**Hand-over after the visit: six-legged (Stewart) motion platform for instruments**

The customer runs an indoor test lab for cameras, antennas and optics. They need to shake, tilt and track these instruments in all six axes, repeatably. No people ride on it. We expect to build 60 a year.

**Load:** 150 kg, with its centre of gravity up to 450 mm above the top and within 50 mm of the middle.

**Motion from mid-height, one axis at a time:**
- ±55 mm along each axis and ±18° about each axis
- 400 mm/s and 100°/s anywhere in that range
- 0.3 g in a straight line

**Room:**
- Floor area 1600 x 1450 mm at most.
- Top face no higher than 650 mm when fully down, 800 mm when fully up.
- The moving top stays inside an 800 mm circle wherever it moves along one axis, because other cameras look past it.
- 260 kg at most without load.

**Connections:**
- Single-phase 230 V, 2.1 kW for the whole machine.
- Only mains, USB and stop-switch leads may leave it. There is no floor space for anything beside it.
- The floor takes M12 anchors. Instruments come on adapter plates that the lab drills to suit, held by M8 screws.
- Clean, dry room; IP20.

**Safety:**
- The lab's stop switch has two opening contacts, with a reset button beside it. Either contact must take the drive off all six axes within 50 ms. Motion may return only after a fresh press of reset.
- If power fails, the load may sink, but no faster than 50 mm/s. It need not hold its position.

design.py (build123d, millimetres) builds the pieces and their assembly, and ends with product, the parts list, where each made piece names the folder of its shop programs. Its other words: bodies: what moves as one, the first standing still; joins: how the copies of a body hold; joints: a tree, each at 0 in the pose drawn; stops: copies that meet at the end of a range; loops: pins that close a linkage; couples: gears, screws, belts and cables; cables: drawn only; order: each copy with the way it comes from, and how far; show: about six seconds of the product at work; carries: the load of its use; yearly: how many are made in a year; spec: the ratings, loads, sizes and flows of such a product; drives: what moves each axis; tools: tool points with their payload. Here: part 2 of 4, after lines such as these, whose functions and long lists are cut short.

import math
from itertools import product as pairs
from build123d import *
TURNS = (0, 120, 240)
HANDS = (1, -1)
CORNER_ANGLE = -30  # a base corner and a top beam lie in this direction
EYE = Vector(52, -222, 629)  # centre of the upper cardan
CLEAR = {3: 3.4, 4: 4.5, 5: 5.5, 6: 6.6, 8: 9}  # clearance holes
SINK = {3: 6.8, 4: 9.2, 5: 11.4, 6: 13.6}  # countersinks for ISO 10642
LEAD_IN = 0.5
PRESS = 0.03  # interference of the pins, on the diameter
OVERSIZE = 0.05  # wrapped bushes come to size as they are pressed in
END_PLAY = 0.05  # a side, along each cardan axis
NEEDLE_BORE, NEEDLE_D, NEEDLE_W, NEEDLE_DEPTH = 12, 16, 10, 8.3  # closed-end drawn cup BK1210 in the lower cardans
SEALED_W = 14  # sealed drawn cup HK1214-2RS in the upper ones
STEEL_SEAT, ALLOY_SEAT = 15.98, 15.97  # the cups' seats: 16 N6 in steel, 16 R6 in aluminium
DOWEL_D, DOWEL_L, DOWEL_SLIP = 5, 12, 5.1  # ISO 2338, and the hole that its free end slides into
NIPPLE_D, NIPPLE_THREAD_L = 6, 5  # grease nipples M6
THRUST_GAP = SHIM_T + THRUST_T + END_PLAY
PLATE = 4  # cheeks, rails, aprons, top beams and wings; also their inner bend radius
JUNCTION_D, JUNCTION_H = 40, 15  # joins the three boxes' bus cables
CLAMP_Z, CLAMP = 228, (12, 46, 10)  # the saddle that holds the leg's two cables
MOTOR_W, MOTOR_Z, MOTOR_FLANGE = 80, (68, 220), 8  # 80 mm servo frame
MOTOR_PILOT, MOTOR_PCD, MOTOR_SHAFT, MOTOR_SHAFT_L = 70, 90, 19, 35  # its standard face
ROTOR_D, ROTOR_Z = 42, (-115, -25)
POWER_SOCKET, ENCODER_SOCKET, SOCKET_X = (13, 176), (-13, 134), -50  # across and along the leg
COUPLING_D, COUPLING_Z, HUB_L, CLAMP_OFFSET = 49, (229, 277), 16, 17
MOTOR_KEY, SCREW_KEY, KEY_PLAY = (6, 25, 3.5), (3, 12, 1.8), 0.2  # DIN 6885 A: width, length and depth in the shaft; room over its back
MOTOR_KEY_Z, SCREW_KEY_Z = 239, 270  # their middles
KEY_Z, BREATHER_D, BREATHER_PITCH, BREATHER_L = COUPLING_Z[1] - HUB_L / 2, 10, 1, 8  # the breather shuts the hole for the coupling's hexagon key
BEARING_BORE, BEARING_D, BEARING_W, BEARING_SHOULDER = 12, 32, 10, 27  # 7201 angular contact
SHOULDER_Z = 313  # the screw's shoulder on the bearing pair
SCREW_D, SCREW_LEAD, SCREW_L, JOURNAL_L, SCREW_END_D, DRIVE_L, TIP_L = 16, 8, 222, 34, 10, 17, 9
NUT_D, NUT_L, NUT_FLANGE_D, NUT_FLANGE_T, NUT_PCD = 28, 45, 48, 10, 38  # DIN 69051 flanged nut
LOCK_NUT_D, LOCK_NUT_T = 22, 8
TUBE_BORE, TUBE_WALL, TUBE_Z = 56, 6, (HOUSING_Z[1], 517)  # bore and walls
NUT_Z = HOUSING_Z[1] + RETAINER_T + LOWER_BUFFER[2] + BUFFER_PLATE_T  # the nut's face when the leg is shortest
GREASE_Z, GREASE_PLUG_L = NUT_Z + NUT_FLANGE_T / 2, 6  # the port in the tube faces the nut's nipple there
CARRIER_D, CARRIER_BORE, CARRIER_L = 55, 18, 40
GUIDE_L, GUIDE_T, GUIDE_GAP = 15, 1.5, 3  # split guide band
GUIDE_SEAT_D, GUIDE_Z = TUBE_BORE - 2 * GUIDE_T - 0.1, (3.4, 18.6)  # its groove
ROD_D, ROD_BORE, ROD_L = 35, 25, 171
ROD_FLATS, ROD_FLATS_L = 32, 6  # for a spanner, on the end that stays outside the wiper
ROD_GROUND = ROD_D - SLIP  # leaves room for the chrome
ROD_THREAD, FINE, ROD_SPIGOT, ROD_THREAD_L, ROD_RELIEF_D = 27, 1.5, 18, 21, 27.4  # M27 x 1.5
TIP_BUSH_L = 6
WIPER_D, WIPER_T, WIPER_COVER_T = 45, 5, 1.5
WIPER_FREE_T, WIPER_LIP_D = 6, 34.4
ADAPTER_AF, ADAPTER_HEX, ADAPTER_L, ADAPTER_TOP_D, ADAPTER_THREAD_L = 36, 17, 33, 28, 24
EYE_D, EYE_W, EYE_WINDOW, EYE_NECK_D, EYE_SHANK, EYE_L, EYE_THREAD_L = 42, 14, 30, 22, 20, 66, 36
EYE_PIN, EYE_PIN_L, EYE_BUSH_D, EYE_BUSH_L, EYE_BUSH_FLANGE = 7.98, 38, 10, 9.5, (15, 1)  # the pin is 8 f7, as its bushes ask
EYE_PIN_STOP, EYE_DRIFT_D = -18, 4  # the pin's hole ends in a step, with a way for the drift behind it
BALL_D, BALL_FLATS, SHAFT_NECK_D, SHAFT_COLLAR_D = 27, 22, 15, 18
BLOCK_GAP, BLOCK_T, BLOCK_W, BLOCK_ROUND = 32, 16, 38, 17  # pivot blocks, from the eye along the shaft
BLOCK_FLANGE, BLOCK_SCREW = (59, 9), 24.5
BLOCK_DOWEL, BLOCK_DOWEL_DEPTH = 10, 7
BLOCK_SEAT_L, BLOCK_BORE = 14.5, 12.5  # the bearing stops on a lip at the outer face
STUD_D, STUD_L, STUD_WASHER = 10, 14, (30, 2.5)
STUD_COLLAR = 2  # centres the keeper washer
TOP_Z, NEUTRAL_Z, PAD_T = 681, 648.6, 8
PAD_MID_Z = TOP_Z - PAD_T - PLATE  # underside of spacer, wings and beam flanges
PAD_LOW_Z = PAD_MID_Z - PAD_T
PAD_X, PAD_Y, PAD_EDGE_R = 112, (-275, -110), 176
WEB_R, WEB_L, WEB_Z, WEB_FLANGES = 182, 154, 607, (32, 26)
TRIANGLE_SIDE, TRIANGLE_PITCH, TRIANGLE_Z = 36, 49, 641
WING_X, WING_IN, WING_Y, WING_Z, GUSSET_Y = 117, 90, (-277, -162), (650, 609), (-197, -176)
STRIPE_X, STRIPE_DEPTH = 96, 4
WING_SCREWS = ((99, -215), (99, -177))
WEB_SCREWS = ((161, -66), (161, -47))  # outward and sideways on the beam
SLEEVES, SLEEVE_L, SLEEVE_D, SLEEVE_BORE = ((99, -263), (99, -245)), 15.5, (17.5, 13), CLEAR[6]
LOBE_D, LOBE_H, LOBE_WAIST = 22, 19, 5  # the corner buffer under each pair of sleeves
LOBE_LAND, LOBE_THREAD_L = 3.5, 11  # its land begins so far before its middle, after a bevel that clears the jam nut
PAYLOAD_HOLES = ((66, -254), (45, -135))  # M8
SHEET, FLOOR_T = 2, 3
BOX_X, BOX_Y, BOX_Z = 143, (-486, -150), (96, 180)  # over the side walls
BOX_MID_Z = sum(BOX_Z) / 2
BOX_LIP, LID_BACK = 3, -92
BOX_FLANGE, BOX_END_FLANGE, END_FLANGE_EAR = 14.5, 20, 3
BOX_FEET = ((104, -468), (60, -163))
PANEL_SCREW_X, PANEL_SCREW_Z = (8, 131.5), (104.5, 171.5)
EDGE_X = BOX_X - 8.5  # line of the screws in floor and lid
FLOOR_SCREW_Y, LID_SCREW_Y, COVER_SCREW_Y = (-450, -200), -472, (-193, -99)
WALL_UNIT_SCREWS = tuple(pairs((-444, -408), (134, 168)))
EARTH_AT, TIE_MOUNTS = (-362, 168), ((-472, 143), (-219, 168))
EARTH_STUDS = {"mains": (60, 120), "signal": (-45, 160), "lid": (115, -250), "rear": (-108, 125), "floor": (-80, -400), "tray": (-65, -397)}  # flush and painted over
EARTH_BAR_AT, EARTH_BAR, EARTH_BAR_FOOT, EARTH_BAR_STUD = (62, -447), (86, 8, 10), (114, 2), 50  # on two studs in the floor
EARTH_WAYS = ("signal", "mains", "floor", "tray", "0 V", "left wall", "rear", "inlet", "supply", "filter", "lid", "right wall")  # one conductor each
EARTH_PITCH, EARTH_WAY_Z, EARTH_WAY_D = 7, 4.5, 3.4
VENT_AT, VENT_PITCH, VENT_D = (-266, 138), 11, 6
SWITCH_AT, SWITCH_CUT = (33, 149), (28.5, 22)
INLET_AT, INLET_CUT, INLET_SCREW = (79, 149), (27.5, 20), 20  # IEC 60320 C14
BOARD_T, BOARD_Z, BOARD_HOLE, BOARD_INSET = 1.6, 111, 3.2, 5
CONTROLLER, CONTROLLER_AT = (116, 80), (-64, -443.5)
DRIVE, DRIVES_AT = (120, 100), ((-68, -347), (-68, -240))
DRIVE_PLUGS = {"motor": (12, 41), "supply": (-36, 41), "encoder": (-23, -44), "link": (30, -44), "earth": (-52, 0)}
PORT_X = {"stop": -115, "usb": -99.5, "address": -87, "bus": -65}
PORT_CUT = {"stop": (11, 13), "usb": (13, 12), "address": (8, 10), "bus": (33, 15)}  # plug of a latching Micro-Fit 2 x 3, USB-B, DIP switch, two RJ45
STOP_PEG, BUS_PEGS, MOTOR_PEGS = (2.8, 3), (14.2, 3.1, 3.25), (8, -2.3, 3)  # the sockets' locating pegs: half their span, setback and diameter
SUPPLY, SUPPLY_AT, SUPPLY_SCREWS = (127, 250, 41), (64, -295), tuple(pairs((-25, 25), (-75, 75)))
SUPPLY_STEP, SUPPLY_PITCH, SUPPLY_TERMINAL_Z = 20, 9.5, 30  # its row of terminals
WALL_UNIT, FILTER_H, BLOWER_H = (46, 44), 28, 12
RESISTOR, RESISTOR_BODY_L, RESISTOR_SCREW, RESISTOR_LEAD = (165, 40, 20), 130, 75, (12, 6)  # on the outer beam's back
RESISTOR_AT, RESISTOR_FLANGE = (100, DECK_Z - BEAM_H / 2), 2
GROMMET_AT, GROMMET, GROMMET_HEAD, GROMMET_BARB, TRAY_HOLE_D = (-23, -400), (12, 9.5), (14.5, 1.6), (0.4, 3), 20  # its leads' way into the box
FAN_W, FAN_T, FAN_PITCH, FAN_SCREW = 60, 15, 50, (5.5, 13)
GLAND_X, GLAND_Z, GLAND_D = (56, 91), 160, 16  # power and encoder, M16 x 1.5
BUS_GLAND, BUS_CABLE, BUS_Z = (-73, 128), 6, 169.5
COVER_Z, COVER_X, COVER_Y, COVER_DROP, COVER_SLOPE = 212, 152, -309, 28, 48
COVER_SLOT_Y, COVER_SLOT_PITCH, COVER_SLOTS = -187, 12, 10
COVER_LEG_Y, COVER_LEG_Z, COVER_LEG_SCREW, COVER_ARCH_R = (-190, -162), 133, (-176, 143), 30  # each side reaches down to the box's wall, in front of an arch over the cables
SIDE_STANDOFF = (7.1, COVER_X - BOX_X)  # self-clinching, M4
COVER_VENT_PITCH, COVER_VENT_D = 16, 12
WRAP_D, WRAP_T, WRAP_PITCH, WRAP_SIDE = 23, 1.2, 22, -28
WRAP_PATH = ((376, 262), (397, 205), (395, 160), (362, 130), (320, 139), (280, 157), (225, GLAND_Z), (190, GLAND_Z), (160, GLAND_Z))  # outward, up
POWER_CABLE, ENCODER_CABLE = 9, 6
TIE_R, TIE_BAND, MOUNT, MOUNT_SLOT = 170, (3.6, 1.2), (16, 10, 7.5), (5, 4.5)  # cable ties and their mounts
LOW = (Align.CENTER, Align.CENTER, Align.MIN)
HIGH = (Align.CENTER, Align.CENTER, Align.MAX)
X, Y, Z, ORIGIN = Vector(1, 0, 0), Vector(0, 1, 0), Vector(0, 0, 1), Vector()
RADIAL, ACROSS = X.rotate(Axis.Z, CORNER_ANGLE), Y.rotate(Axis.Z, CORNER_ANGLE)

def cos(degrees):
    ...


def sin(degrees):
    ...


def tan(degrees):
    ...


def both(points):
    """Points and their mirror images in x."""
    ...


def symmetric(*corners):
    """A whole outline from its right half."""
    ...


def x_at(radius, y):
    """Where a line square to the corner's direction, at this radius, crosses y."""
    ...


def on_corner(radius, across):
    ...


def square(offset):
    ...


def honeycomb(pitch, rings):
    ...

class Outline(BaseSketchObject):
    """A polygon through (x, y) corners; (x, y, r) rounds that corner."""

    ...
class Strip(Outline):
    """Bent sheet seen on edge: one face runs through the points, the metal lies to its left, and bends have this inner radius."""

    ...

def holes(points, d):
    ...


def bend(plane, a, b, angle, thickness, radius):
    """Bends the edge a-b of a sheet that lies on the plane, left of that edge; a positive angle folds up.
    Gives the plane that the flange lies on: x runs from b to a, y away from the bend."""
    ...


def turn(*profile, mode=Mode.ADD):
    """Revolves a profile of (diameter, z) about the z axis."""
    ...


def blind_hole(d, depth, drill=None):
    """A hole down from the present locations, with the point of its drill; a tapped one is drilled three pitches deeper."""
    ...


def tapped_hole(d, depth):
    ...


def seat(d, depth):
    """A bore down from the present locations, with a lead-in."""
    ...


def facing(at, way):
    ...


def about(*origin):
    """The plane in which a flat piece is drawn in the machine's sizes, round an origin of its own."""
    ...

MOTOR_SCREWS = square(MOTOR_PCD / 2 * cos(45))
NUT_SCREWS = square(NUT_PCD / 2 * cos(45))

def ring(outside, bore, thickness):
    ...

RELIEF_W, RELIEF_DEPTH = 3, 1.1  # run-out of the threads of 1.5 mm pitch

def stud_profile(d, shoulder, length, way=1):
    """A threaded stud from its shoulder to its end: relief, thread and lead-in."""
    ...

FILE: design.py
def plain_bush(outside, bore, length):
    c = LEAD_IN
    with BuildPart() as bush:
        turn((bore + 2 * c, 0), (outside - 2 * c, 0), (outside, c), (outside, length - c), (outside - 2 * c, length), (bore + 2 * c, length), (bore, length - c), (bore, c))
    return bush.part


def make_tip_bush():
    return plain_bush(ROD_BORE - 0.4, SCREW_END_D + 0.1, TIP_BUSH_L - 0.1)


def turned_rod():
    c, mouth = LEAD_IN, ROD_THREAD + 2 * LEAD_IN
    end = [(ROD_BORE, ROD_THREAD_L + RELIEF_W), (ROD_RELIEF_D, ROD_THREAD_L + RELIEF_W), (ROD_RELIEF_D, ROD_THREAD_L), (ROD_THREAD, ROD_THREAD_L), (ROD_THREAD, c), (mouth, 0), (ROD_GROUND - 2 * c, 0), (ROD_GROUND, 3 * c)]
    with BuildPart() as rod:
        turn(*end, *[(d, ROD_L - z) for d, z in reversed(end)])
    return rod.part


def make_rod():
    with BuildPart() as rod:
        add(turned_rod())
        with Locations(*[(hand * (ROD_FLATS + ROD_D) / 2, 0, ROD_L) for hand in HANDS]):
            Box(ROD_D, ROD_D, ROD_FLATS_L, align=HIGH, mode=Mode.SUBTRACT)
    return rod.part


def make_rod_adapter():
    with BuildPart() as adapter:
        corners = ADAPTER_AF / cos(30) + 0.1
        turn((0, -ROD_SPIGOT), *reversed(stud_profile(ROD_THREAD, 0, ROD_SPIGOT, -1)), (ROD_D, 0), (corners, 2), (corners, ADAPTER_HEX - 3), (ADAPTER_TOP_D, ADAPTER_L), (0, ADAPTER_L))
        with BuildSketch(Plane.XY.offset(-ROD_SPIGOT)):
            RegularPolygon(ADAPTER_AF / 2, 6, major_radius=False)
        extrude(amount=ROD_SPIGOT + ADAPTER_L, mode=Mode.INTERSECT)
        with Locations((0, 0, ADAPTER_L)):
            blind_hole(EYE_SHANK, ADAPTER_THREAD_L, drill=EYE_SHANK - FINE)
    return adapter.part


ROD_Z = NUT_Z + NUT_FLANGE_T + CARRIER_L  # the rod's lower end when the leg is shortest
ADAPTER_TOP = ROD_Z + ROD_L + ADAPTER_L


# ================================================================ upper cardan
EYE_SHOULDER = EYE_THREAD_L + RELIEF_W - EYE_L
EYE_MOUTH = math.sqrt(EYE_D ** 2 - (EYE_PIN - PRESS + 2 * LEAD_IN) ** 2) / 2


def turned_eye():
    neck = math.sqrt(EYE_D ** 2 - EYE_NECK_D ** 2) / 2
    with BuildPart() as blank:
        Sphere(EYE_D / 2)
        turn((0, -neck), (EYE_NECK_D, -neck), (EYE_NECK_D, EYE_SHOULDER), *stud_profile(EYE_SHANK, EYE_SHOULDER, EYE_L + EYE_SHOULDER, -1), (0, -EYE_L))
    return blank.part


def eye_window():
    with BuildSketch() as window:
        Circle(EYE_WINDOW / 2)
        Rectangle(BALL_FLATS + 2 * EYE_BUSH_FLANGE[1] + 2 * END_PLAY, EYE_WINDOW + 2, mode=Mode.INTERSECT)
        fillet([v for v in window.vertices() if abs(v.Y) > 1], 5)
    return window.sketch


def make_rod_eye():
    """The upper yoke: a ring round the cross shaft, on a pin along x."""
    with BuildPart() as eye:
        add(turned_eye())
        with Locations(*[(0, hand * (EYE_W / 2 + EYE_D / 2), 0) for hand in HANDS]):
            Box(2 * EYE_D, EYE_D, -2 * EYE_SHOULDER, mode=Mode.SUBTRACT)
        extrude(Plane.XZ * eye_window(), amount=EYE_W, both=True, mode=Mode.SUBTRACT)
        with Locations(facing(X * EYE_MOUTH, X)):
            blind_hole(EYE_PIN - PRESS, EYE_MOUTH - EYE_PIN_STOP)
            seat(EYE_PIN - PRESS, 1)
            Cylinder((EYE_PIN - PRESS) / 2 + LEAD_IN, 1, align=LOW, mode=Mode.SUBTRACT)
            Hole(EYE_DRIFT_D / 2)
    return eye.part


def make_eye_pin():
    d, length, c = EYE_PIN, EYE_PIN_L, LEAD_IN
    with BuildPart() as pin:
        turn((0, 0), (d - 2 * c, 0), (d, 2 * c), (d, length - 2 * c), (d - 2 * c, length), (0, length))
    return pin.part


SHAFT_SHOULDER = BLOCK_GAP - THRUST_GAP
SHAFT_END = BLOCK_GAP + BLOCK_T + 0.2  # the keeper washer clears the block


def turned_shaft():
    neck = math.sqrt(BALL_D ** 2 - SHAFT_NECK_D ** 2) / 2
    half = [(SHAFT_NECK_D, neck), (SHAFT_NECK_D, neck + 6), (SHAFT_COLLAR_D, SHAFT_SHOULDER - 4), (SHAFT_COLLAR_D, SHAFT_SHOULDER),
            (NEEDLE_BORE - 0.6, SHAFT_SHOULDER, 0.6), (NEEDLE_BORE - 0.6, SHAFT_SHOULDER + 1), (NEEDLE_BORE, SHAFT_SHOULDER + 2),  # undercut DIN 509 for the wheel
            (NEEDLE_BORE, SHAFT_END - 0.3), (NEEDLE_BORE - 0.6, SHAFT_END)]
    with BuildPart() as blank:
        turn((0, -SHAFT_END), *[(d, -z, *r) for d, z, *r in reversed(half)], *half, (STUD_D, SHAFT_END), (STUD_D, SHAFT_END + STUD_COLLAR),
             *stud_profile(STUD_D, SHAFT_END + STUD_COLLAR, STUD_L - STUD_COLLAR), (0, SHAFT_END + STUD_L))
        Sphere(BALL_D / 2)
    return blank.part


def make_cross_shaft():
    """Turns in the pivot blocks; its ball-shaped middle carries the eye's pin, and the stud points to +z."""
    with BuildPart() as shaft:
        add(turned_shaft())
        with Locations(*[(hand * (BALL_FLATS + BALL_D) / 2, 0, 0) for hand in HANDS]):
            Box(BALL_D, BALL_D, BALL_D, mode=Mode.SUBTRACT)
        with Locations(*[facing(X * hand * BALL_FLATS / 2, X * hand) for hand in HANDS]):
            seat(EYE_BUSH_D, BALL_FLATS / 2)
    return shaft.part


BLOCK_H = PAD_LOW_Z - EYE.Z


def make_pivot_block():
    """A pillow block: two dowels place it under the pad, and two screws hold its flange from below."""
    (span, flange), half = BLOCK_FLANGE, BLOCK_W / 2
    with BuildPart() as block:
        with BuildSketch():
            Outline(*symmetric((half, -half, BLOCK_ROUND), (half, BLOCK_H - flange), (span / 2, BLOCK_H - flange), (span / 2, BLOCK_H)))
        extrude(amount=BLOCK_T / 2, both=True)
        with Locations((0, 0, BLOCK_T / 2)):
            seat(STEEL_SEAT, BLOCK_SEAT_L)
            Hole(BLOCK_BORE / 2)
        with Locations(*[facing((hand * BLOCK_SCREW, BLOCK_H, 0), Y) for hand in HANDS]):
            Hole(CLEAR[6] / 2, flange)
        with Locations(*[facing((hand * BLOCK_DOWEL, BLOCK_H, 0), Y) for hand in HANDS]):
            blind_hole(DOWEL_D - PRESS, BLOCK_DOWEL_DEPTH + LEAD_IN)
            seat(DOWEL_D - PRESS, 1)
    return block.part


# ================================================================ top frame
BLOCK_MIDDLE = BLOCK_GAP + BLOCK_T / 2
BLOCK_SCREWS, BLOCK_DOWELS = ([tuple(EYE + ACROSS * a * BLOCK_MIDDLE + RADIAL * b * offset)[:2] for a, b in pairs(HANDS, repeat=2)] for offset in (BLOCK_SCREW, BLOCK_DOWEL))
STACK_SCREWS = [*WING_SCREWS, *[on_corner(*p) for p in WEB_SCREWS]]
PAD_PLANE = about(0, EYE.Y)


def pad_outline(x, radius):
    Outline(*symmetric((x, PAD_Y[0], 2), (x, (radius - x * RADIAL.X) / RADIAL.Y), (x_at(radius, PAD_Y[1]), PAD_Y[1], 2)))


def make_pad_top_plate():
    with BuildPart() as plate:
        with BuildSketch(PAD_PLANE):
            pad_outline(PAD_X, PAD_EDGE_R)
            holes(both(PAYLOAD_HOLES), 8)
        extrude(amount=PAD_T)
        with Locations(*[(x, y - EYE.Y, PAD_T) for x, y in both([*STACK_SCREWS, *SLEEVES])]):
            CounterSinkHole(CLEAR[6] / 2, SINK[6] / 2, counter_sink_angle=90)
    return plate.part


def make_pad_bottom_plate():
    with BuildPart() as plate:
        with BuildSketch(PAD_PLANE):
            pad_outline(WING_X - 2 * PLATE, WEB_R - 2 * PLATE)
            holes(both(PAYLOAD_HOLES), CLEAR[8])
            holes(both(SLEEVES), CLEAR[6])
            holes(both([*STACK_SCREWS, *BLOCK_SCREWS]), 6)
        extrude(amount=PAD_T)
        with Locations(*[facing((x, y - EYE.Y, 0), -Z) for x, y in both(BLOCK_DOWELS)]):
            seat(DOWEL_SLIP, PAD_T)
    return plate.part


def make_pad_spacer():
    """Fills the pad between the flanges of its wings and beams."""
    gap = 0.5
    inner, stripe, flange = WING_IN - gap, PAD_Y[0] + STRIPE_DEPTH, WEB_R - WEB_FLANGES[0] - gap
    with BuildPart() as spacer:
        with BuildSketch(PAD_PLANE):
            Outline(*symmetric((STRIPE_X, PAD_Y[0]), (STRIPE_X, stripe), (inner, stripe), (inner, (flange - inner * RADIAL.X) / RADIAL.Y), (x_at(flange, PAD_Y[1]), PAD_Y[1])))
            holes(both(PAYLOAD_HOLES), CLEAR[8])
        extrude(amount=PLATE)
    return spacer.part


def make_right_pad_wing():
    front, back = WING_Y
    root, notch = WING_X - 2 * PLATE, PAD_Y[0] + STRIPE_DEPTH + 0.5
    skirt, gusset = (PAD_MID_Z - PLATE - z for z in WING_Z)
    plane = about(WING_X, EYE.Y)
    with BuildPart() as wing:
        with BuildSketch(plane):
            Outline((root, front), (root, back), (WING_IN, back, 2), (WING_IN, notch, 2), (STRIPE_X + 0.5, notch), (STRIPE_X + 0.5, front))
            holes([*WING_SCREWS, *SLEEVES], CLEAR[6])
        extrude(amount=PLATE)
        with BuildSketch(bend(plane, (root, front), (root, back), -90, PLATE, PLATE)):
            Outline((0, 0), (back - front, 0), (back - front, skirt - 6, 2), (back - front - 6, skirt, 2), (back - GUSSET_Y[0], skirt, 4), (back - GUSSET_Y[1], gusset, 4), (0, gusset, 3))
        extrude(amount=PLATE)
    return wing.part


def make_left_pad_wing():
    with BuildPart() as wing:
        add(mirror(make_right_pad_wing(), Plane.YZ, mode=Mode.PRIVATE))
    return wing.part


def make_top_beam():
    """A channel; its web lies on x = 0 and its top on z = 0."""
    depth = PAD_MID_Z + PLATE - WEB_Z
    height = TRIANGLE_SIDE * sin(60)
    with BuildPart() as beam:
        with BuildSketch(Plane.XZ):
            Strip((-WEB_FLANGES[1], -depth), (0, -depth), (0, 0), (-WEB_FLANGES[0], 0), thickness=PLATE, radius=PLATE)
        extrude(amount=WEB_L / 2, both=True)
        with BuildSketch(Plane.YZ):
            for k, way in ((-1, -1), (0, 1), (1, -1)):
                with Locations((k * TRIANGLE_PITCH, TRIANGLE_Z - PAD_MID_Z - PLATE + way * 1.5)):
                    Outline((-TRIANGLE_SIDE / 2, -way * height / 2, 3), (TRIANGLE_SIDE / 2, -way * height / 2, 3), (0, way * height / 2, 3))
        extrude(amount=-PLATE, mode=Mode.SUBTRACT)
        with Locations(*[(r - WEB_R, hand * t, 0) for r, t in WEB_SCREWS for hand in HANDS]):
            Hole(CLEAR[6] / 2, PLATE)
    return beam.part


def make_corner_sleeve():
    with BuildPart() as sleeve:
        turn((SLEEVE_BORE, 0), (SLEEVE_D[0], 0), (SLEEVE_D[0], 3), (SLEEVE_D[1], SLEEVE_L - 5), (SLEEVE_D[1], SLEEVE_L), (SLEEVE_BORE, SLEEVE_L))
    return sleeve.part


LOBES_AT = (SLEEVES[0][0], (SLEEVES[0][1] + SLEEVES[1][1]) / 2)
LOBES = [(0, y - LOBES_AT[1]) for _, y in SLEEVES]


def corner_lobes():
    with BuildSketch() as plan:
        with Locations(*LOBES):
            Circle(LOBE_D / 2)
        fillet([v for v in plan.vertices() if abs(v.Y) < 1], LOBE_WAIST)
    return plan.sketch


def make_corner_buffer():
    """Twin lobes of steel, drawn up against their sleeves from the pad's top; the rod's end lands on them just beyond the working range."""
    with BuildPart() as buffer:
        extrude(corner_lobes(), amount=-LOBE_H)
        with BuildSketch(Plane(RADIAL * -LOBE_LAND - Z * LOBE_H, RADIAL, -ACROSS)):
            Outline((0, 0), (-LOBE_H, LOBE_H), (-LOBE_H, 0))
        extrude(amount=2 * LOBE_D, both=True, mode=Mode.SUBTRACT)
        with Locations(*LOBES):
            tapped_hole(6, LOBE_THREAD_L)
    return buffer.part


def make_left_corner_buffer():
    with BuildPart() as buffer:
        add(mirror(make_corner_buffer(), Plane.YZ, mode=Mode.PRIVATE))
    return buffer.part


# ================================================================ driver box and centre cover
BOX_MID_Y = sum(BOX_Y) / 2
BOX_PLANE = about(0, BOX_MID_Y)
PANEL_PLANE = about(0, BOX_MID_Z)
PANEL_SCREWS = tuple(pairs(PANEL_SCREW_X, PANEL_SCREW_Z))
REAR_SCREWS = tuple(pairs(PANEL_SCREW_X[1:], PANEL_SCREW_Z))
BOARD_TOP = BOARD_Z + BOARD_T
STANDOFF_D = 4.2


def board_holes(size, at=(0, 0)):
    return [(at[0] + a * (size[0] / 2 - BOARD_INSET), at[1] + b * (size[1] / 2 - BOARD_INSET)) for a, b in pairs(HANDS, repeat=2)]


CONTROLLER_HOLES = [(hand * (CONTROLLER[0] / 2 - BOARD_INSET), y) for hand in HANDS for y in (-14, CONTROLLER[1] / 2 - BOARD_INSET)]  # behind the sockets
BOARD_SCREWS = [*[(CONTROLLER_AT[0] + x, CONTROLLER_AT[1] + y) for x, y in CONTROLLER_HOLES], *[p for at in DRIVES_AT for p in board_holes(DRIVE, at)]]

SUPPLY_HOLES = [(SUPPLY_AT[0] + x, SUPPLY_AT[1] + y) for x, y in SUPPLY_SCREWS]
EARTH_BAR_STUDS = [(EARTH_BAR_AT[0] + hand * EARTH_BAR_STUD, EARTH_BAR_AT[1]) for hand in HANDS]
FLOOR_SCREWS = both([(EDGE_X, y) for y in FLOOR_SCREW_Y])


def make_box_floor():
    front, back = BOX_Y[0] - SHEET - BOX_LIP, BOX_Y[1] + SHEET + BOX_LIP
    with BuildPart() as floor:
        with BuildSketch(BOX_PLANE):
            Outline(*symmetric((BOX_X + BOX_LIP, front, 3), (BOX_X + BOX_LIP, back, 3)))
            holes(both(BOX_FEET), CLEAR[5])
            holes([*FLOOR_SCREWS, *SUPPLY_HOLES], CLEAR[4])
            holes(BOARD_SCREWS, STANDOFF_D)
            holes([GROMMET_AT], GROMMET[0])
            holes([EARTH_STUDS["floor"], *EARTH_BAR_STUDS], 4)
        extrude(amount=FLOOR_T)
    return floor.part


def make_box_lid():
    """Reaches back over the glands as a hood."""
    with BuildPart() as lid:
        with BuildSketch(BOX_PLANE):
            Outline(*symmetric((BOX_X + BOX_LIP, BOX_Y[0] - SHEET - BOX_LIP, 3), (BOX_X + BOX_LIP, LID_BACK, 3)))
            holes(both([(EDGE_X, LID_SCREW_Y), (EDGE_X, COVER_SCREW_Y[0])]), CLEAR[4])
            holes(both([(EDGE_X, COVER_SCREW_Y[1])]), CLINCH_NUT[4][2])
            holes([EARTH_STUDS["lid"]], 4)
            holes(both([on_corner(TIE_R - MOUNT_SLOT[0], WRAP_SIDE)]), CLEAR[3])
        extrude(amount=SHEET)
    return lid.part


def make_right_box_side():
    """A shallow pan; its outer face is x = 0."""
    edge = 2 * SHEET
    (front, back), (low, high) = (BOX_Y[0] + edge, BOX_Y[1] - edge), (BOX_Z[0] + edge, BOX_Z[1] - edge)
    wall = Plane((-SHEET, -BOX_MID_Y, -BOX_MID_Z), Y, X)
    spot = lambda plane, x, y, z: tuple(plane.to_local_coords(Vector(x - BOX_X, y - BOX_MID_Y, z - BOX_MID_Z)))[:2]
    flanges = [((front + 1, low), (back - 1, low), BOX_FLANGE, 0, [(EDGE_X, y, 0) for y in FLOOR_SCREW_Y]),
               ((back - 1, high), (front + 1, high), BOX_FLANGE, 0, [(EDGE_X, y, 0) for y in (LID_SCREW_Y, COVER_SCREW_Y[0])]),
               ((back, low + 0.5), (back, high - 0.5), BOX_END_FLANGE, END_FLANGE_EAR, [(x, 0, z) for x, z in REAR_SCREWS]),
               ((front, high - 0.5), (front, low + 0.5), BOX_END_FLANGE, END_FLANGE_EAR, [(x, 0, z) for x, z in REAR_SCREWS])]
    with BuildPart() as side:
        with BuildSketch(wall):
            Outline((front, low), (back, low), (back, high), (front, high))
            holes([(VENT_AT[0] + y, VENT_AT[1] + z) for y, z in honeycomb(VENT_PITCH, 4) if abs(z) < 2 * VENT_PITCH], VENT_D)
            holes([*WALL_UNIT_SCREWS, *TIE_MOUNTS], CLEAR[3])
            holes([EARTH_AT], CLEAR[4])
            holes([COVER_LEG_SCREW], SIDE_STANDOFF[0])
        extrude(amount=SHEET)
        for a, b, width, ear, screws in flanges:
            plane, length = bend(wall, a, b, -90, SHEET, SHEET), math.dist(a, b)
            half = [(length / 2, 0), *([(length / 2 + ear, ear, 1)] if ear else []), (length / 2 + ear, width - edge, 1)]
            with BuildSketch(plane):
                Outline(*[(x + length / 2, *rest) for x, *rest in symmetric(*half)])
                holes([spot(plane, *p) for p in screws], CLINCH_NUT[4][2])
            extrude(amount=SHEET)
    return side.part


def make_left_box_side():
    with BuildPart() as side:
        add(mirror(make_right_box_side(), Plane.YZ, mode=Mode.PRIVATE))
    return side.part


def panel_outline(left, right):
    low, high = BOX_Z[0] + 0.5, BOX_Z[1] - 0.5
    Outline((left, low, 1.5), (right, low, 1.5), (right, high, 1.5), (left, high, 1.5))


def make_mains_panel():
    with BuildPart() as panel:
        with BuildSketch(PANEL_PLANE):
            panel_outline(0.5, BOX_X - 3)
            holes(PANEL_SCREWS, CLEAR[4])
            with Locations(SWITCH_AT):
                Rectangle(*SWITCH_CUT, mode=Mode.SUBTRACT)
            with Locations(INLET_AT):
                RectangleRounded(*INLET_CUT, 2, mode=Mode.SUBTRACT)
            holes([(INLET_AT[0] + hand * INLET_SCREW, INLET_AT[1]) for hand in HANDS], CLINCH_NUT[3][2])
            holes([EARTH_STUDS["mains"]], 4)
        extrude(amount=SHEET)
    return panel.part


def make_signal_panel():
    with BuildPart() as panel:
        with BuildSketch(PANEL_PLANE):
            panel_outline(3 - BOX_X, -0.5)
            holes([(-x, z) for x, z in PANEL_SCREWS], CLEAR[4])
            for port, (width, height) in PORT_CUT.items():
                with Locations((PORT_X[port], BOARD_TOP - 0.5 + height / 2)):
                    Rectangle(width, height, mode=Mode.SUBTRACT)
            holes([EARTH_STUDS["signal"]], 4)
        extrude(amount=SHEET)
    return panel.part


def make_panel_splice():
    """Joins the two front panels from behind."""
    with BuildPart() as splice:
        with BuildSketch(PANEL_PLANE):
            panel_outline(-2 * PANEL_SCREW_X[0], 2 * PANEL_SCREW_X[0])
            holes(both(PANEL_SCREWS[:2]), CLINCH_NUT[4][2])
        extrude(amount=SHEET)
    return splice.part


def make_rear_panel():
    """With the glands and the fan's grille."""
    with BuildPart() as panel:
        with BuildSketch(PANEL_PLANE):
            panel_outline(3 - BOX_X, BOX_X - 3)
            holes(both(REAR_SCREWS), CLEAR[4])
            holes([*both([(x, GLAND_Z) for x in GLAND_X]), BUS_GLAND], GLAND_D + 0.2)
            holes([(x, BOX_MID_Z + z) for x, z in honeycomb(8, 3)], VENT_D)
            holes([(x, BOX_MID_Z + z) for x, z in square(FAN_PITCH / 2)], FAN_SCREW[0] + 0.5)
            holes([EARTH_STUDS["rear"]], 4)
        extrude(amount=SHEET)
    return panel.part


def bare_board(size, screws, *pegs):
    """Pegs: the places and the diameter of a socket's locating pegs."""
    with BuildPart() as board:
        with BuildSketch():
            Rectangle(*size)
            holes(screws, BOARD_HOLE)
            for points, d in pegs:
                holes(points, d)
        extrude(amount=BOARD_T)
    return board.part


def peg_pair(socket, pegs):
    return [(socket[0] + hand * pegs[0], socket[1] + pegs[1]) for hand in HANDS], pegs[2]


def make_controller_board():
    front = lambda port, setback=0: (PORT_X[port] - CONTROLLER_AT[0], setback - CONTROLLER[1] / 2)
    return bare_board(CONTROLLER, CONTROLLER_HOLES, peg_pair(front("bus"), BUS_PEGS), ([front("stop", STOP_PEG[0])], STOP_PEG[1]))


def make_drive_board():
    return bare_board(DRIVE, board_holes(DRIVE), peg_pair(DRIVE_PLUGS["motor"], MOTOR_PEGS))


def make_centre_cover():
    """Three arms with vented sides, legs and sloping lips; its underside is z = 0."""
    flat = COVER_X - 2 * SHEET
    notch = flat * tan(CORNER_ANGLE)
    drop = COVER_DROP - 2 * SHEET
    lip = (COVER_DROP - 2 * SHEET * (1 - cos(COVER_SLOPE))) / sin(COVER_SLOPE) - SHEET
    planes = [Plane.XY.rotated((0, 0, angle)) for angle in TURNS]
    spread = lambda points: [tuple(plane.from_local_coords(p))[:2] for plane in planes for p in points]
    with BuildPart() as cover:
        with BuildSketch():
            Outline(*spread([(-flat, COVER_Y), (flat, COVER_Y), (flat, notch)]))
            holes(honeycomb(COVER_VENT_PITCH, 3), COVER_VENT_D)
            holes(spread(both([(EDGE_X, y) for y in COVER_SCREW_Y])), CLEAR[4])
        extrude(amount=SHEET)
        for plane in planes:
            with BuildSketch(bend(plane, (1 - flat, COVER_Y), (flat - 1, COVER_Y), -COVER_SLOPE, SHEET, SHEET)):
                Outline((0, 0), (2 * flat - 2, 0), (2 * flat - 2, lip, 8), (0, lip, 8))
            extrude(amount=SHEET)
            for hand in HANDS:
                front, back = COVER_Y + 1, notch - 6
                a, b = [(hand * flat, front), (hand * flat, back)][::hand]
                side = bend(plane, a, b, -90, SHEET, SHEET)
                along, down = lambda y: hand * (b[1] - y), lambda z: COVER_Z - 2 * SHEET - z
                outer, inner = (along(y) for y in COVER_LEG_Y)
                with BuildSketch(side):
                    # the inner end slopes to leave its neighbour room in the blank
                    Outline((along(back), 0), (along(front), 0), (along(front), drop, 3), (outer, drop, 2), (outer, down(COVER_LEG_Z), 8),
                            (inner, down(COVER_LEG_Z), 8), (inner, drop, COVER_ARCH_R), (along(back - drop * tan(30)), drop, 2))
                    holes([(along(COVER_LEG_SCREW[0]), down(COVER_LEG_SCREW[1]))], CLEAR[4])
                    with Locations(*[(along(COVER_SLOT_Y - k * COVER_SLOT_PITCH), drop / 2 + 1) for k in range(COVER_SLOTS)]):
                        SlotOverall(17, 6, rotation=90 - hand * 25, mode=Mode.SUBTRACT)
                extrude(amount=SHEET)
    return cover.part


# ================================================================ bought parts
CAP_HEAD = {4: (7, 3), 5: (8.5, 4), 6: (10, 5), 8: (13, 6)}  # ISO 4762: head, key
BUTTON_HEAD = {3: (5.7, 1.65, 2), 4: (7.6, 2.2, 2.5), 5: (9.5, 2.75, 3), 6: (10.5, 3.3, 4)}  # ISO 7380: head, height, key
SUNK_KEY = {3: 2, 4: 2.5, 5: 3, 6: 4}  # ISO 10642
WASHER = {6: (12, 1.6), 8: (16, 1.6)}  # ISO 7089
HEX_NUT = {4: (7, 3.2), 6: (10, 5.2), 8: (13, 6.8)}  # ISO 4032
CLINCH_NUT = {3: (6.3, 1.5, 4.2), 4: (7.9, 2, 5.4)}  # body, height, hole in the sheet
CLINCH_SHANK, EARTH_STUD_L = 0.9, 10
STANDOFF_THREAD_L = 9


def hexagon(across_flats, low, high, mode=Mode.ADD):
    with BuildSketch(Plane.XY.offset(low)) as section:
        RegularPolygon(across_flats / 2, 6, major_radius=False)
    extrude(section.sketch, amount=high - low, mode=mode)


def shank(d, length):
    tip = min(0.6, 0.12 * d)
    return [(0, -length), (d - 2 * tip, -length), (d, tip - length)]


def make_cap_screw(d, length, washer=False):
    """The origin lies on the face that bears on the work; a captive washer takes its thickness off the length."""
    (head, key), (wide, thick) = CAP_HEAD[d], WASHER[d] if washer else (0, 0)
    top = thick + d
    with BuildPart() as screw:
        turn(*shank(d, length - thick), (d, 0), *([(wide, 0), (wide, thick)] if washer else []), (head, thick), (head, top - 0.1 * d), (0.9 * head, top), (0, top))
        hexagon(key, top - 0.55 * d, top, Mode.SUBTRACT)
    return screw.part


def make_button_screw(d, length):
    head, height, key = BUTTON_HEAD[d]
    with BuildPart() as screw:
        turn(*shank(d, length), (d, 0), (head, 0), (head, 0.15 * height), (0.9 * head, 0.4 * height), (1.25 * key, height), (0, height))
        hexagon(key, 0.35 * height, height, Mode.SUBTRACT)
    return screw.part


def make_sunk_screw(d, length):
    head = 2.24 * d
    with BuildPart() as screw:
        turn(*shank(d, length), (d, (d - head) / 2), (head, 0), (0, 0))
        hexagon(SUNK_KEY[d], -0.44 * d, 0, Mode.SUBTRACT)
    return screw.part


def hex_body(across_flats, height):
    corners, c = across_flats / cos(30) + 0.01, across_flats * 0.06
    turn((0, 0), (across_flats, 0), (corners, c), (corners, height - c), (across_flats, height), (0, height))
    hexagon(across_flats, 0, height, Mode.INTERSECT)


def make_nut(d, size=None):
    with BuildPart() as nut:
        hex_body(*(size or HEX_NUT[d]))
        Hole(d / 2)
    return nut.part


def make_dome_nut():
    with BuildPart() as nut:
        hex_body(16, 8)
        turn((0, 8), (15.2, 8), (15.2, 20, 7.5), (0, 20))
        Cylinder(STUD_D / 2, 12, align=LOW, mode=Mode.SUBTRACT)
    return nut.part


def make_standoff(d, across_flats, height, stud):
    """Male below, female above."""
    with BuildPart() as standoff:
        hexagon(across_flats, 0, height)
        turn(*shank(d, stud), (d, 0), (0, 0))
        with Locations((0, 0, height)):
            Cylinder(d / 2, STANDOFF_THREAD_L, align=HIGH, mode=Mode.SUBTRACT)
    return standoff.part


def make_dowel():
    d, length = DOWEL_D, DOWEL_L
    with BuildPart() as pin:
        turn((0, 0), (d - 1, 0), (d, 0.5), (d, length - 0.5), (d - 1, length), (0, length))
    return pin.part


RACE_D, CUP_LIP_D = NEEDLE_BORE + 0.03, NEEDLE_BORE + 0.8


def make_needle_bearing():
    """Open at z = 0 and closed at the top; cup and needles are one piece"""
    w, cup, needles = NEEDLE_W, NEEDLE_D, NEEDLE_DEPTH - 0.8
    with BuildPart() as bearing:
        turn((CUP_LIP_D, 0), (cup - 1, 0), (cup, 0.5), (cup, w - 0.5), (cup - 1, w), (0, w), (0, NEEDLE_DEPTH), (CUP_LIP_D, NEEDLE_DEPTH), (CUP_LIP_D, needles), (RACE_D, needles), (RACE_D, 1), (CUP_LIP_D, 1))
    return bearing.part


def make_sealed_needle_bearing():
    """Cup, needles and both seals are one piece"""
    w, cup = SEALED_W, NEEDLE_D
    with BuildPart() as bearing:
        turn((CUP_LIP_D, 0), (cup - 1, 0), (cup, 0.5), (cup, w - 0.5), (cup - 1, w), (CUP_LIP_D, w), (CUP_LIP_D, w - 1), (RACE_D, w - 1), (RACE_D, 1), (CUP_LIP_D, 1))
    return bearing.part


def make_funnel_nipple():
    """Its ball and spring are left out"""
    with BuildPart() as nipple:
        hexagon(7, 0, 3)
        turn(*shank(NIPPLE_D, NIPPLE_THREAD_L), (NIPPLE_D, 0), (0, 0))
        turn((0, 3), (5, 3), (2, 1.5), (2, -NIPPLE_THREAD_L), (0, -NIPPLE_THREAD_L), mode=Mode.SUBTRACT)
    return nipple.part


def make_angled_nipple():
    """Its head leans to +x; ball and spring are left out"""
    with BuildPart() as nipple:
        hexagon(9, 0, 9)
        turn(*shank(NIPPLE_D, NIPPLE_THREAD_L), (NIPPLE_D, 0), (0, 0))
        with Locations(Pos(0, 0, 5) * Rot(0, 45, 0)):
            Cylinder(2.4, 12, align=LOW)
            with Locations((0, 0, 12)):
                Sphere(3.25)
        with Locations((0, 0, -NIPPLE_THREAD_L)):
            Cylinder(1, NIPPLE_THREAD_L + 3, align=LOW, mode=Mode.SUBTRACT)
    return nipple.part


def make_eye_bush():
    """Drawn with the bore that it has when it is pressed in."""
    (flange, thick), bore = EYE_BUSH_FLANGE, EYE_PIN + 0.04
    with BuildPart() as bush:
        turn((bore, thick), (flange, thick), (flange, 0), (EYE_BUSH_D + OVERSIZE, 0), (EYE_BUSH_D + OVERSIZE, thick - EYE_BUSH_L), (bore, thick - EYE_BUSH_L))
    return bush.part


BALL_TRACK, BALL_SIZE = 22, 5.5


def make_bearing_inner_ring():
    """The row of balls is one ring on it"""
    with BuildPart() as inner:
        Cylinder(9.2, BEARING_W, align=LOW)
        Hole(BEARING_BORE / 2)
        with Locations((0, 0, BEARING_W / 2)):
            Torus(BALL_TRACK / 2, BALL_SIZE / 2)
    return inner.part


def make_bearing_outer_ring():
    with BuildPart() as outer:
        Cylinder(BEARING_D / 2, BEARING_W, align=LOW)
        Hole(12.6)
        with Locations((0, 0, BEARING_W / 2)):
            Torus(BALL_TRACK / 2, BALL_SIZE / 2 + 0.03, mode=Mode.SUBTRACT)
    return outer.part


LOCK_THREAD = (-JOURNAL_L, 1 - 2 * BEARING_W)
CLIP_GROOVE, CLIP_T = 9.6, 1


def key_seat(shaft, key, z):
    """The plane of a keyway's floor, on the shaft's +y side; x runs along the shaft."""
    return Plane((0, shaft / 2 - key[2], z), Z, Y)


def parallel_key(key):
    width, length, _ = key
    with BuildPart() as part:
        with BuildSketch():
            SlotOverall(length, width)
        extrude(amount=width)
    return part.part


def make_ball_screw():
    """Its shoulder lies on z = 0; the ball track is drawn plain"""
    tip, end = SCREW_L + TIP_BUSH_L, -JOURNAL_L - DRIVE_L
    with BuildPart() as screw:
        turn((0, end), (SCREW_END_D - 1, end), (SCREW_END_D, end + 0.5), (SCREW_END_D, -JOURNAL_L), (BEARING_BORE, -JOURNAL_L), (BEARING_BORE, 0), (SCREW_D, 0), (SCREW_D, SCREW_L), (SCREW_END_D, SCREW_L),
             (SCREW_END_D, tip), (CLIP_GROOVE, tip), (CLIP_GROOVE, tip + 1.1), (SCREW_END_D, tip + 1.1), (SCREW_END_D, SCREW_L + TIP_L - 0.5), (SCREW_END_D - 1, SCREW_L + TIP_L), (0, SCREW_L + TIP_L))
        add(key_seat(SCREW_END_D, SCREW_KEY, SCREW_KEY_Z - SHOULDER_Z) * parallel_key(SCREW_KEY), mode=Mode.SUBTRACT)
    return screw.part


def make_ball_nut():
    with BuildPart() as nut:
        turn((SCREW_D + 0.1, 0), (NUT_FLANGE_D, 0), (NUT_FLANGE_D, NUT_FLANGE_T), (NUT_D, NUT_FLANGE_T), (NUT_D, NUT_L - 0.8), (NUT_D - 1.6, NUT_L), (SCREW_D + 0.1, NUT_L))
        Box(NUT_FLANGE_D, NUT_FLANGE_D - 8, NUT_L, align=LOW, mode=Mode.INTERSECT)
        with Locations(*NUT_SCREWS):
            Hole(CLEAR[5] / 2)
        with Locations(facing((-NUT_FLANGE_D / 2, 0, NUT_FLANGE_T / 2), -X)):  # grease hole
            Cylinder(NIPPLE_D / 2, NIPPLE_THREAD_L + 2, align=HIGH, mode=Mode.SUBTRACT)
            Cylinder(1, NUT_FLANGE_D / 2, align=HIGH, mode=Mode.SUBTRACT)
    return nut.part


def make_lock_nut():
    """Its nose, on z = 0, bears on the inner ring only."""
    with BuildPart() as nut:
        turn((BEARING_BORE, 0), (18, 0), (LOCK_NUT_D, -1.5), (LOCK_NUT_D, -LOCK_NUT_T), (BEARING_BORE, -LOCK_NUT_T))
        with PolarLocations(LOCK_NUT_D / 2, 4):
            Box(3.6, 3, LOCK_NUT_T, align=HIGH, mode=Mode.SUBTRACT)
    return nut.part


def make_circlip():
    with BuildPart() as clip:
        with BuildSketch():
            with Locations((-0.3, 0)):
                Circle(6.4)
            with Locations((6.2, 2), (6.2, -2)):
                Circle(1.7)
            Circle(CLIP_GROOVE / 2, mode=Mode.SUBTRACT)
            holes([(6.3, 2), (6.3, -2)], 1.5)
            with Locations((6, 0)):
                Rectangle(6, 1, mode=Mode.SUBTRACT)
        extrude(amount=CLIP_T)
    return clip.part


def make_coupling():
    """Two slit clamp hubs with keyways, and a steel bellows."""
    length, hub = COUPLING_Z[1] - COUPLING_Z[0], HUB_L
    folds = [(d, hub + (length - 2 * hub) * k / 7) for k in range(7) for d in ((COUPLING_D - 2, COUPLING_D - 10) if k % 2 == 0 else (COUPLING_D - 10, COUPLING_D - 2))][1:]
    with BuildPart() as coupling:
        turn((MOTOR_SHAFT, 0), (COUPLING_D, 0), (COUPLING_D, hub), *folds, (COUPLING_D - 10, length - hub), (COUPLING_D, length - hub), (COUPLING_D, length), (SCREW_END_D, length),
             (SCREW_END_D, length - hub), (COUPLING_D - 13, length - hub), (COUPLING_D - 13, hub), (MOTOR_SHAFT, hub))
        for z, bore, (width, _, depth) in ((hub / 2, MOTOR_SHAFT, MOTOR_KEY), (length - hub / 2, SCREW_END_D, SCREW_KEY)):
            with Locations((0, 0, z)):
                Box(width, bore / 2 - depth + width + KEY_PLAY, hub, align=(Align.CENTER, Align.MAX, Align.CENTER), mode=Mode.SUBTRACT)
            with Locations((0, COUPLING_D / 4, z)):
                Box(1.2, COUPLING_D / 2, hub, mode=Mode.SUBTRACT)
            with Locations(facing((COUPLING_D / 2, CLAMP_OFFSET, z), X)):
                Cylinder(4.5, COUPLING_D / 2 - 5, align=HIGH, mode=Mode.SUBTRACT)
                Cylinder(CLEAR[5] / 2, COUPLING_D / 2, align=HIGH, mode=Mode.SUBTRACT)
                Cylinder(2.5, COUPLING_D, align=HIGH, mode=Mode.SUBTRACT)
    return coupling.part


MOTOR_L = MOTOR_Z[1] - MOTOR_Z[0]


def make_servo_motor():
    """Flange face on z = 0, encoder at the rear, both sockets on the -x side."""
    with BuildPart() as motor:
        with BuildSketch():
            RectangleRounded(MOTOR_W, MOTOR_W, 4)
            holes(MOTOR_SCREWS, CLEAR[6])
        extrude(amount=-MOTOR_FLANGE)
        with BuildSketch(Plane.XY.offset(-MOTOR_FLANGE)):
            Rectangle(MOTOR_W, MOTOR_W)
            with Locations(*square(MOTOR_W / 2)):
                RectangleRounded(28, 28, 6, mode=Mode.SUBTRACT)
        extrude(amount=MOTOR_FLANGE - MOTOR_L)
        turn((0, 0), (MOTOR_PILOT - 0.03, 0), (MOTOR_PILOT - 0.03, 2.5), (MOTOR_PILOT - 1, 3), (0, 3))
        for (y, z), width in ((POWER_SOCKET, 18), (ENCODER_SOCKET, 15)):
            with Locations((-MOTOR_W / 2, y, z - MOTOR_Z[1])):
                Box(2 * (-SOCKET_X - MOTOR_W / 2), width, 24, align=(Align.MAX, Align.CENTER, Align.MAX))
        low, high = ROTOR_Z
        turn((0, 3), (MOTOR_SHAFT + 0.06, 3), (MOTOR_SHAFT + 0.06, high + 0.05), (ROTOR_D + 1, high + 0.05), (ROTOR_D + 1, low - 0.05), (15.06, low - 0.05), (15.06, low - 31), (0, low - 31), mode=Mode.SUBTRACT)
    return motor.part


def make_servo_rotor():
    """It comes with its key."""
    low, high = ROTOR_Z
    with BuildPart() as rotor:
        turn((0, low - 30), (15, low - 30), (15, low), (ROTOR_D, low), (ROTOR_D, high), (MOTOR_SHAFT, high), (MOTOR_SHAFT, MOTOR_SHAFT_L - 1), (MOTOR_SHAFT - 2, MOTOR_SHAFT_L), (0, MOTOR_SHAFT_L))
        add(key_seat(MOTOR_SHAFT, MOTOR_KEY, MOTOR_KEY_Z - MOTOR_Z[1]) * parallel_key(MOTOR_KEY))
    return rotor.part


def make_guide_band():
    with BuildPart() as band:
        add(ring(GUIDE_SEAT_D + 2 * GUIDE_T, GUIDE_SEAT_D, GUIDE_L))
        Box(TUBE_BORE, GUIDE_GAP, GUIDE_L, align=(Align.MIN, Align.CENTER, Align.MIN), mode=Mode.SUBTRACT)
    return band.part


def make_breather():
    """Its sintered filter is left out of the passage"""
    with BuildPart() as breather:
        turn(*shank(BREATHER_D, BREATHER_L), (BREATHER_D, 0), (0, 0))
        hexagon(5, -BREATHER_L, 0, Mode.SUBTRACT)
    return breather.part


def make_grease_plug():
    with BuildPart() as plug:
        turn(*shank(BREATHER_D, GREASE_PLUG_L), (BREATHER_D, 0), (0, 0))
        hexagon(5, -4, 0, Mode.SUBTRACT)
    return plug.part


CLAMP_PLAY = 0.2


def make_cable_clamp():
    """Drawn shut on its two cables; it lies on z = 0, and they run along x."""
    height, length, width = CLAMP
    with BuildPart() as clamp:
        with BuildSketch(Plane.YZ):
            Outline(*symmetric((length / 2, 0), (length / 2, height, 5)))
            for d, (y, _) in ((POWER_CABLE, POWER_SOCKET), (ENCODER_CABLE, ENCODER_SOCKET)):
                with Locations((y, 0)):
                    SlotOverall(2 * (d + 2 * CLAMP_PLAY), d + 2 * CLAMP_PLAY, rotation=90, mode=Mode.SUBTRACT)
        extrude(amount=width / 2, both=True)
        Hole(CLEAR[4] / 2)
    return clamp.part


def make_wiper():
    """Drawn free: the retainer squeezes its body, and the rod its lip."""
    with BuildPart() as wiper:
        turn((ROD_D + 2, 0), (WIPER_D, 0), (WIPER_D, WIPER_FREE_T), (ROD_D + 3.5, WIPER_FREE_T), (ROD_D + 1.5, WIPER_T + 3), (WIPER_LIP_D, WIPER_T + 3), (ROD_D + 1, WIPER_T - 1))
    return wiper.part


def supply_terminal(k):
    """Live, neutral, earth, three minus and three plus, from the right."""
    return Vector((3 - k) * SUPPLY_PITCH, (SUPPLY_STEP - SUPPLY[1]) / 2, SUPPLY_TERMINAL_Z)


def make_power_supply():
    width, length, height = SUPPLY
    with BuildPart() as supply:
        Box(width, length, 1.5, align=LOW)
        with Locations((0, SUPPLY_STEP / 2)):
            Box(width, length - SUPPLY_STEP, height, align=LOW)
        with Locations(tuple(supply_terminal(4))[:2]):
            Box(9 * SUPPLY_PITCH + 1.5, SUPPLY_STEP, SUPPLY_TERMINAL_Z - 2, align=LOW)
        with Locations(*[supply_terminal(k) for k in range(9)]):
            Cylinder(3.3, 2, align=HIGH)
        with Locations((0, length / 2 - 38, height)):
            Cylinder(30, 1, align=HIGH, mode=Mode.SUBTRACT)
        with Locations((0, -30, height)):
            with GridLocations(10, 1, 9, 1):
                Box(4, 90, 1, align=HIGH, mode=Mode.SUBTRACT)
        with Locations(*SUPPLY_SCREWS):
            Cylinder(2, 6, align=LOW, mode=Mode.SUBTRACT)
    return supply.part


WALL_UNIT_AT = tuple(sum(p[k] for p in WALL_UNIT_SCREWS) / 4 for k in (0, 1))
WALL_UNIT_HOLES = [(y - WALL_UNIT_AT[0], z - WALL_UNIT_AT[1]) for y, z in WALL_UNIT_SCREWS]
TAB, TAB_L = (6.3, 0.8), 8  # push-on tabs
FILTER_TABS, SWITCH_TABS, INLET_TABS = [*square(12), (0, 0)], square(5.5), [(-7, -2), (7, -2), (0, 4)]


def wall_unit(height):
    with BuildPart() as unit:
        with BuildSketch():
            RectangleRounded(*WALL_UNIT, 3)
        extrude(amount=height)
        with Locations(*WALL_UNIT_HOLES):
            Cylinder(1.5, 8, align=LOW, mode=Mode.SUBTRACT)
    return unit.part


def make_mains_filter():
    with BuildPart() as case:
        add(wall_unit(FILTER_H))
        with Locations(*[(x, y, FILTER_H) for x, y in FILTER_TABS]):
            Box(*TAB, TAB_L, align=LOW)
    return case.part


def make_blower():
    """Stirs the box's closed front half back to the side vents; case and wheel are one piece"""
    with BuildPart() as blower:
        add(wall_unit(BLOWER_H))
        with Locations((0, 0, BLOWER_H)):
            Cylinder(15, BLOWER_H - 2, align=HIGH, mode=Mode.SUBTRACT)
        with Locations((0, 0, BLOWER_H / 2)):
            Box(WALL_UNIT[0], 22, BLOWER_H - 4, align=(Align.MIN, Align.CENTER, Align.CENTER), mode=Mode.SUBTRACT)
        Cylinder(9, BLOWER_H - 1, align=LOW)
    return blower.part


def make_braking_resistor():
    """A flat case on two flanges; the leads leave at its -x end."""
    length, width, height = RESISTOR
    with BuildPart() as resistor:
        with BuildSketch():
            RectangleRounded(length, width, 3)
            holes([(hand * RESISTOR_SCREW, 0) for hand in HANDS], CLEAR[6])
        extrude(amount=RESISTOR_FLANGE)
        Box(RESISTOR_BODY_L, width, height, align=LOW)
        with Locations((0, 0, height)):
            with GridLocations(1, 6, 1, 6):
                Box(RESISTOR_BODY_L, 3, 1.5, align=HIGH, mode=Mode.SUBTRACT)
    return resistor.part


def make_grommet():
    """A snap bushing: its head lies on the floor, and its four fingers catch under it."""
    (hole, bore), (head, thick), (barb, lead) = GROMMET, GROMMET_HEAD, GROMMET_BARB
    body = hole - 0.1
    with BuildPart() as grommet:
        turn((bore, -lead), (body - 1, -lead), (hole + 2 * barb, -0.5), (hole + 2 * barb, 0), (body, 0), (body, FLOOR_T), (head, FLOOR_T), (head, FLOOR_T + thick, 0.6), (bore, FLOOR_T + thick))
        with Locations((0, 0, FLOOR_T - 0.5)), PolarLocations(0, 2, angular_range=180):
            Box(head, 1.5, FLOOR_T + lead, align=(Align.CENTER, Align.CENTER, Align.MAX), mode=Mode.SUBTRACT)
    return grommet.part


PANEL_DEPTH = 16  # of inlet and switch, behind the panel's face


def make_mains_inlet():
    with BuildPart() as inlet:
        with BuildSketch():
            Outline(*symmetric((15.5, -12, 4), (29, 0, 6), (15.5, 12, 4)))
        extrude(amount=3)
        with BuildSketch():
            RectangleRounded(INLET_CUT[0] - 0.4, INLET_CUT[1] - 0.4, 2)
        extrude(amount=-PANEL_DEPTH)
        with BuildSketch(Plane.XY.offset(3)):
            Outline(*symmetric((12.2, -8.2, 2), (12.2, 3), (7, 8.2)))
        extrude(amount=-PANEL_DEPTH, mode=Mode.SUBTRACT)
        with Locations(*[(x, y, -PANEL_DEPTH - TAB_L) for x, y in INLET_TABS]):
            Box(2, 4, TAB_L + PANEL_DEPTH, align=LOW)
        with Locations((-INLET_SCREW, 0, 3), (INLET_SCREW, 0, 3)):
            CounterSinkHole(CLEAR[3] / 2, SINK[3] / 2, counter_sink_angle=90)
    return inlet.part


def make_switch_housing():
    length, width = SWITCH_CUT[0] - 0.2, SWITCH_CUT[1] - 0.2
    with BuildPart() as housing:
        Box(length + 5, width + 3.2, 2.2, align=LOW)
        Box(length - 4, width, PANEL_DEPTH, align=HIGH)
        Box(length, width, SHEET, align=HIGH)
        with BuildSketch(Plane.XZ):  # snap arms
            for hand in HANDS:
                Outline(*[(hand * (length / 2 + x), z) for x, z in ((0.6, -SHEET - 0.05), (0.6, -SHEET - 1), (-1.2, -14), (-2.5, -14), (-2.5, -12.5), (-1.9, -12.5), (-0.5, -SHEET - 0.05))])
        extrude(amount=4, both=True)
        with Locations((0, 0, -3)):
            Box(length - 6, width - 3, 6, align=LOW, mode=Mode.SUBTRACT)
        with Locations(*[(x, y, -PANEL_DEPTH) for x, y in SWITCH_TABS]):
            Box(*TAB, TAB_L, align=HIGH)
    return housing.part


def make_switch_rocker():
    length, width = SWITCH_CUT[0] - 0.2, SWITCH_CUT[1] - 0.2
    with BuildPart() as rocker:
        with BuildSketch(Plane.XZ):
            half = length / 2 - 3
            Outline((-half, -3), (half, -3), (half, 2.2), (half + 3, 2.2), (half + 3, 3.2), (0, 4), (-half - 3, 7), (-half - 3, 2.2), (-half, 2.2))
        extrude(amount=width / 2 - 1.5, both=True)
    return rocker.part

def make_fan():
    """Frame and rotor are one piece"""
    with BuildPart() as fan:
        with BuildSketch():
            RectangleRounded(FAN_W, FAN_W, 4)
            Circle(FAN_W / 2 - 1.5, mode=Mode.SUBTRACT)
            holes(square(FAN_PITCH / 2), 4.3)
        extrude(amount=FAN_T)
        Cylinder(14, FAN_T - 1, align=LOW)
        with PolarLocations(21, 3):
            Box(17, 3, 2, align=LOW)
        with Locations((0, 0, 8.5)):
            with PolarLocations(20, 7):
                Box(14, 13, 1, rotation=(40, 0, 0))
    return fan.part


GLAND_L, GLAND_THREAD_L, GLAND_NUT = 23, 8, (22, 5)


def make_gland(bore):
    with BuildPart() as gland:
        hexagon(19, 0, 5)
        turn((0, -GLAND_THREAD_L), (GLAND_D, -GLAND_THREAD_L), (GLAND_D, 7), (20, 7), (20, GLAND_L, 4), (0, GLAND_L))
        hexagon(19, 7, 15)
        Hole(bore / 2)
    return gland.part


LUG_T, LUG_L, LUG_D, LOCK_WASHER = 0.8, 18, 4.4, (8, 0.8)
EARTH_NUT_H = LOCK_WASHER[1] + HEX_NUT[4][1]


def make_earth_nut():
    with BuildPart() as nut:
        add(ring(LOCK_WASHER[0], 4.3, LOCK_WASHER[1]))
        add(Pos(0, 0, LOCK_WASHER[1]) * make_nut(4))
    return nut.part


def make_earth_stud():
    with BuildPart() as stud:
        turn((0, 0), (4, 0), (4, EARTH_STUD_L - 0.5), (3, EARTH_STUD_L), (0, EARTH_STUD_L))
    return stud.part


def earth_way(name):
    return Vector((EARTH_WAYS.index(name) - (len(EARTH_WAYS) - 1) / 2) * EARTH_PITCH, 0, EARTH_WAY_Z)


def make_earth_bar():
    """Each way runs across it, under a clamping screw of its own; the screws are one piece with the bar"""
    (length, thick), (_, width, height) = EARTH_BAR_FOOT, EARTH_BAR
    with BuildPart() as bar:
        with BuildSketch():
            RectangleRounded(length, width, 2)
            holes(both([(EARTH_BAR_STUD, 0)]), CLEAR[4])
        extrude(amount=thick)
        Box(*EARTH_BAR, align=LOW)
        with Locations(*[earth_way(name) for name in EARTH_WAYS]):
            Cylinder(EARTH_WAY_D / 2, width, rotation=(90, 0, 0), mode=Mode.SUBTRACT)
        with Locations(*[(earth_way(name).X, 0, height) for name in EARTH_WAYS]):
            Cylinder(2.75, 3, align=LOW)
    return bar.part


def make_clinch_nut(d):
    body, height, hole = CLINCH_NUT[d]
    with BuildPart() as nut:
        turn((d, -CLINCH_SHANK), (hole, -CLINCH_SHANK), (hole, 0), (body, 0), (body, height), (d, height))
    return nut.part


def make_fan_screw():
    d, length = FAN_SCREW
    with BuildPart() as screw:
        turn((0, -length), (0.2 * d, -length), (d, 0.8 * d - length), (d, 0), (10.4, 0), (10.4, 2.6), (7, 4.5), (0, 4.5))
        with Locations((0, 0, 4.5)):
            for angle in (0, 90):
                Box(5.5, 1.2, 2.5, rotation=(0, 0, angle), align=HIGH, mode=Mode.SUBTRACT)
    return screw.part


def make_bus_junction():
    return ring(JUNCTION_D, CLEAR[5], JUNCTION_H)


def make_ring_terminal():
    with BuildPart() as terminal:
        with BuildSketch():
            Circle(4)
            Rectangle(4, 10, align=(Align.CENTER, Align.MAX))
            Circle(2.15, mode=Mode.SUBTRACT)
        extrude(amount=LUG_T)
        with Locations((0, 5 - LUG_L, LUG_D / 2)):
            Cylinder(LUG_D / 2, 10, rotation=(90, 0, 0))
    return terminal.part


def make_tie_mount():
    with BuildPart() as mount:
        Box(*MOUNT, align=LOW)
        with Locations((MOUNT_SLOT[0], 0, MOUNT_SLOT[1])):
            Box(TIE_BAND[0] + 0.4, MOUNT[1], TIE_BAND[1] + 1.3, align=HIGH, mode=Mode.SUBTRACT)
        Cylinder(1.5, MOUNT[2] - 0.5, align=LOW, mode=Mode.SUBTRACT)
    return mount.part


def make_wrap_tie():
    """Drawn shut round the wrap, whose axis is z, and through the slot of the mount above it."""
    width, thick = TIE_BAND
    radius, top, half = WRAP_D / 2 + 1, BOX_Z[1] - MOUNT_SLOT[1] - GLAND_Z, MOUNT[1] / 2
    with BuildPart() as tie:
        for grow, mode in ((thick, Mode.ADD), (0, Mode.SUBTRACT)):
            r = radius + grow
            with BuildSketch():
                Circle(r)
                Outline(*symmetric((r * cos(35), r * sin(35)), (half + grow + 0.4, top + grow)))
            extrude(amount=width / 2, both=True, mode=mode)
        with Locations((0, -radius - 0.2, 0)):
            Box(5.5, 4.5, width + 2.4, align=(Align.CENTER, Align.MAX, Align.CENTER))
    return tie.part


def wrap_spine():
    return Edge.make_spline([Vector(r - WRAP_PATH[0][0], 0, z - WRAP_PATH[0][1]) for r, z in WRAP_PATH])
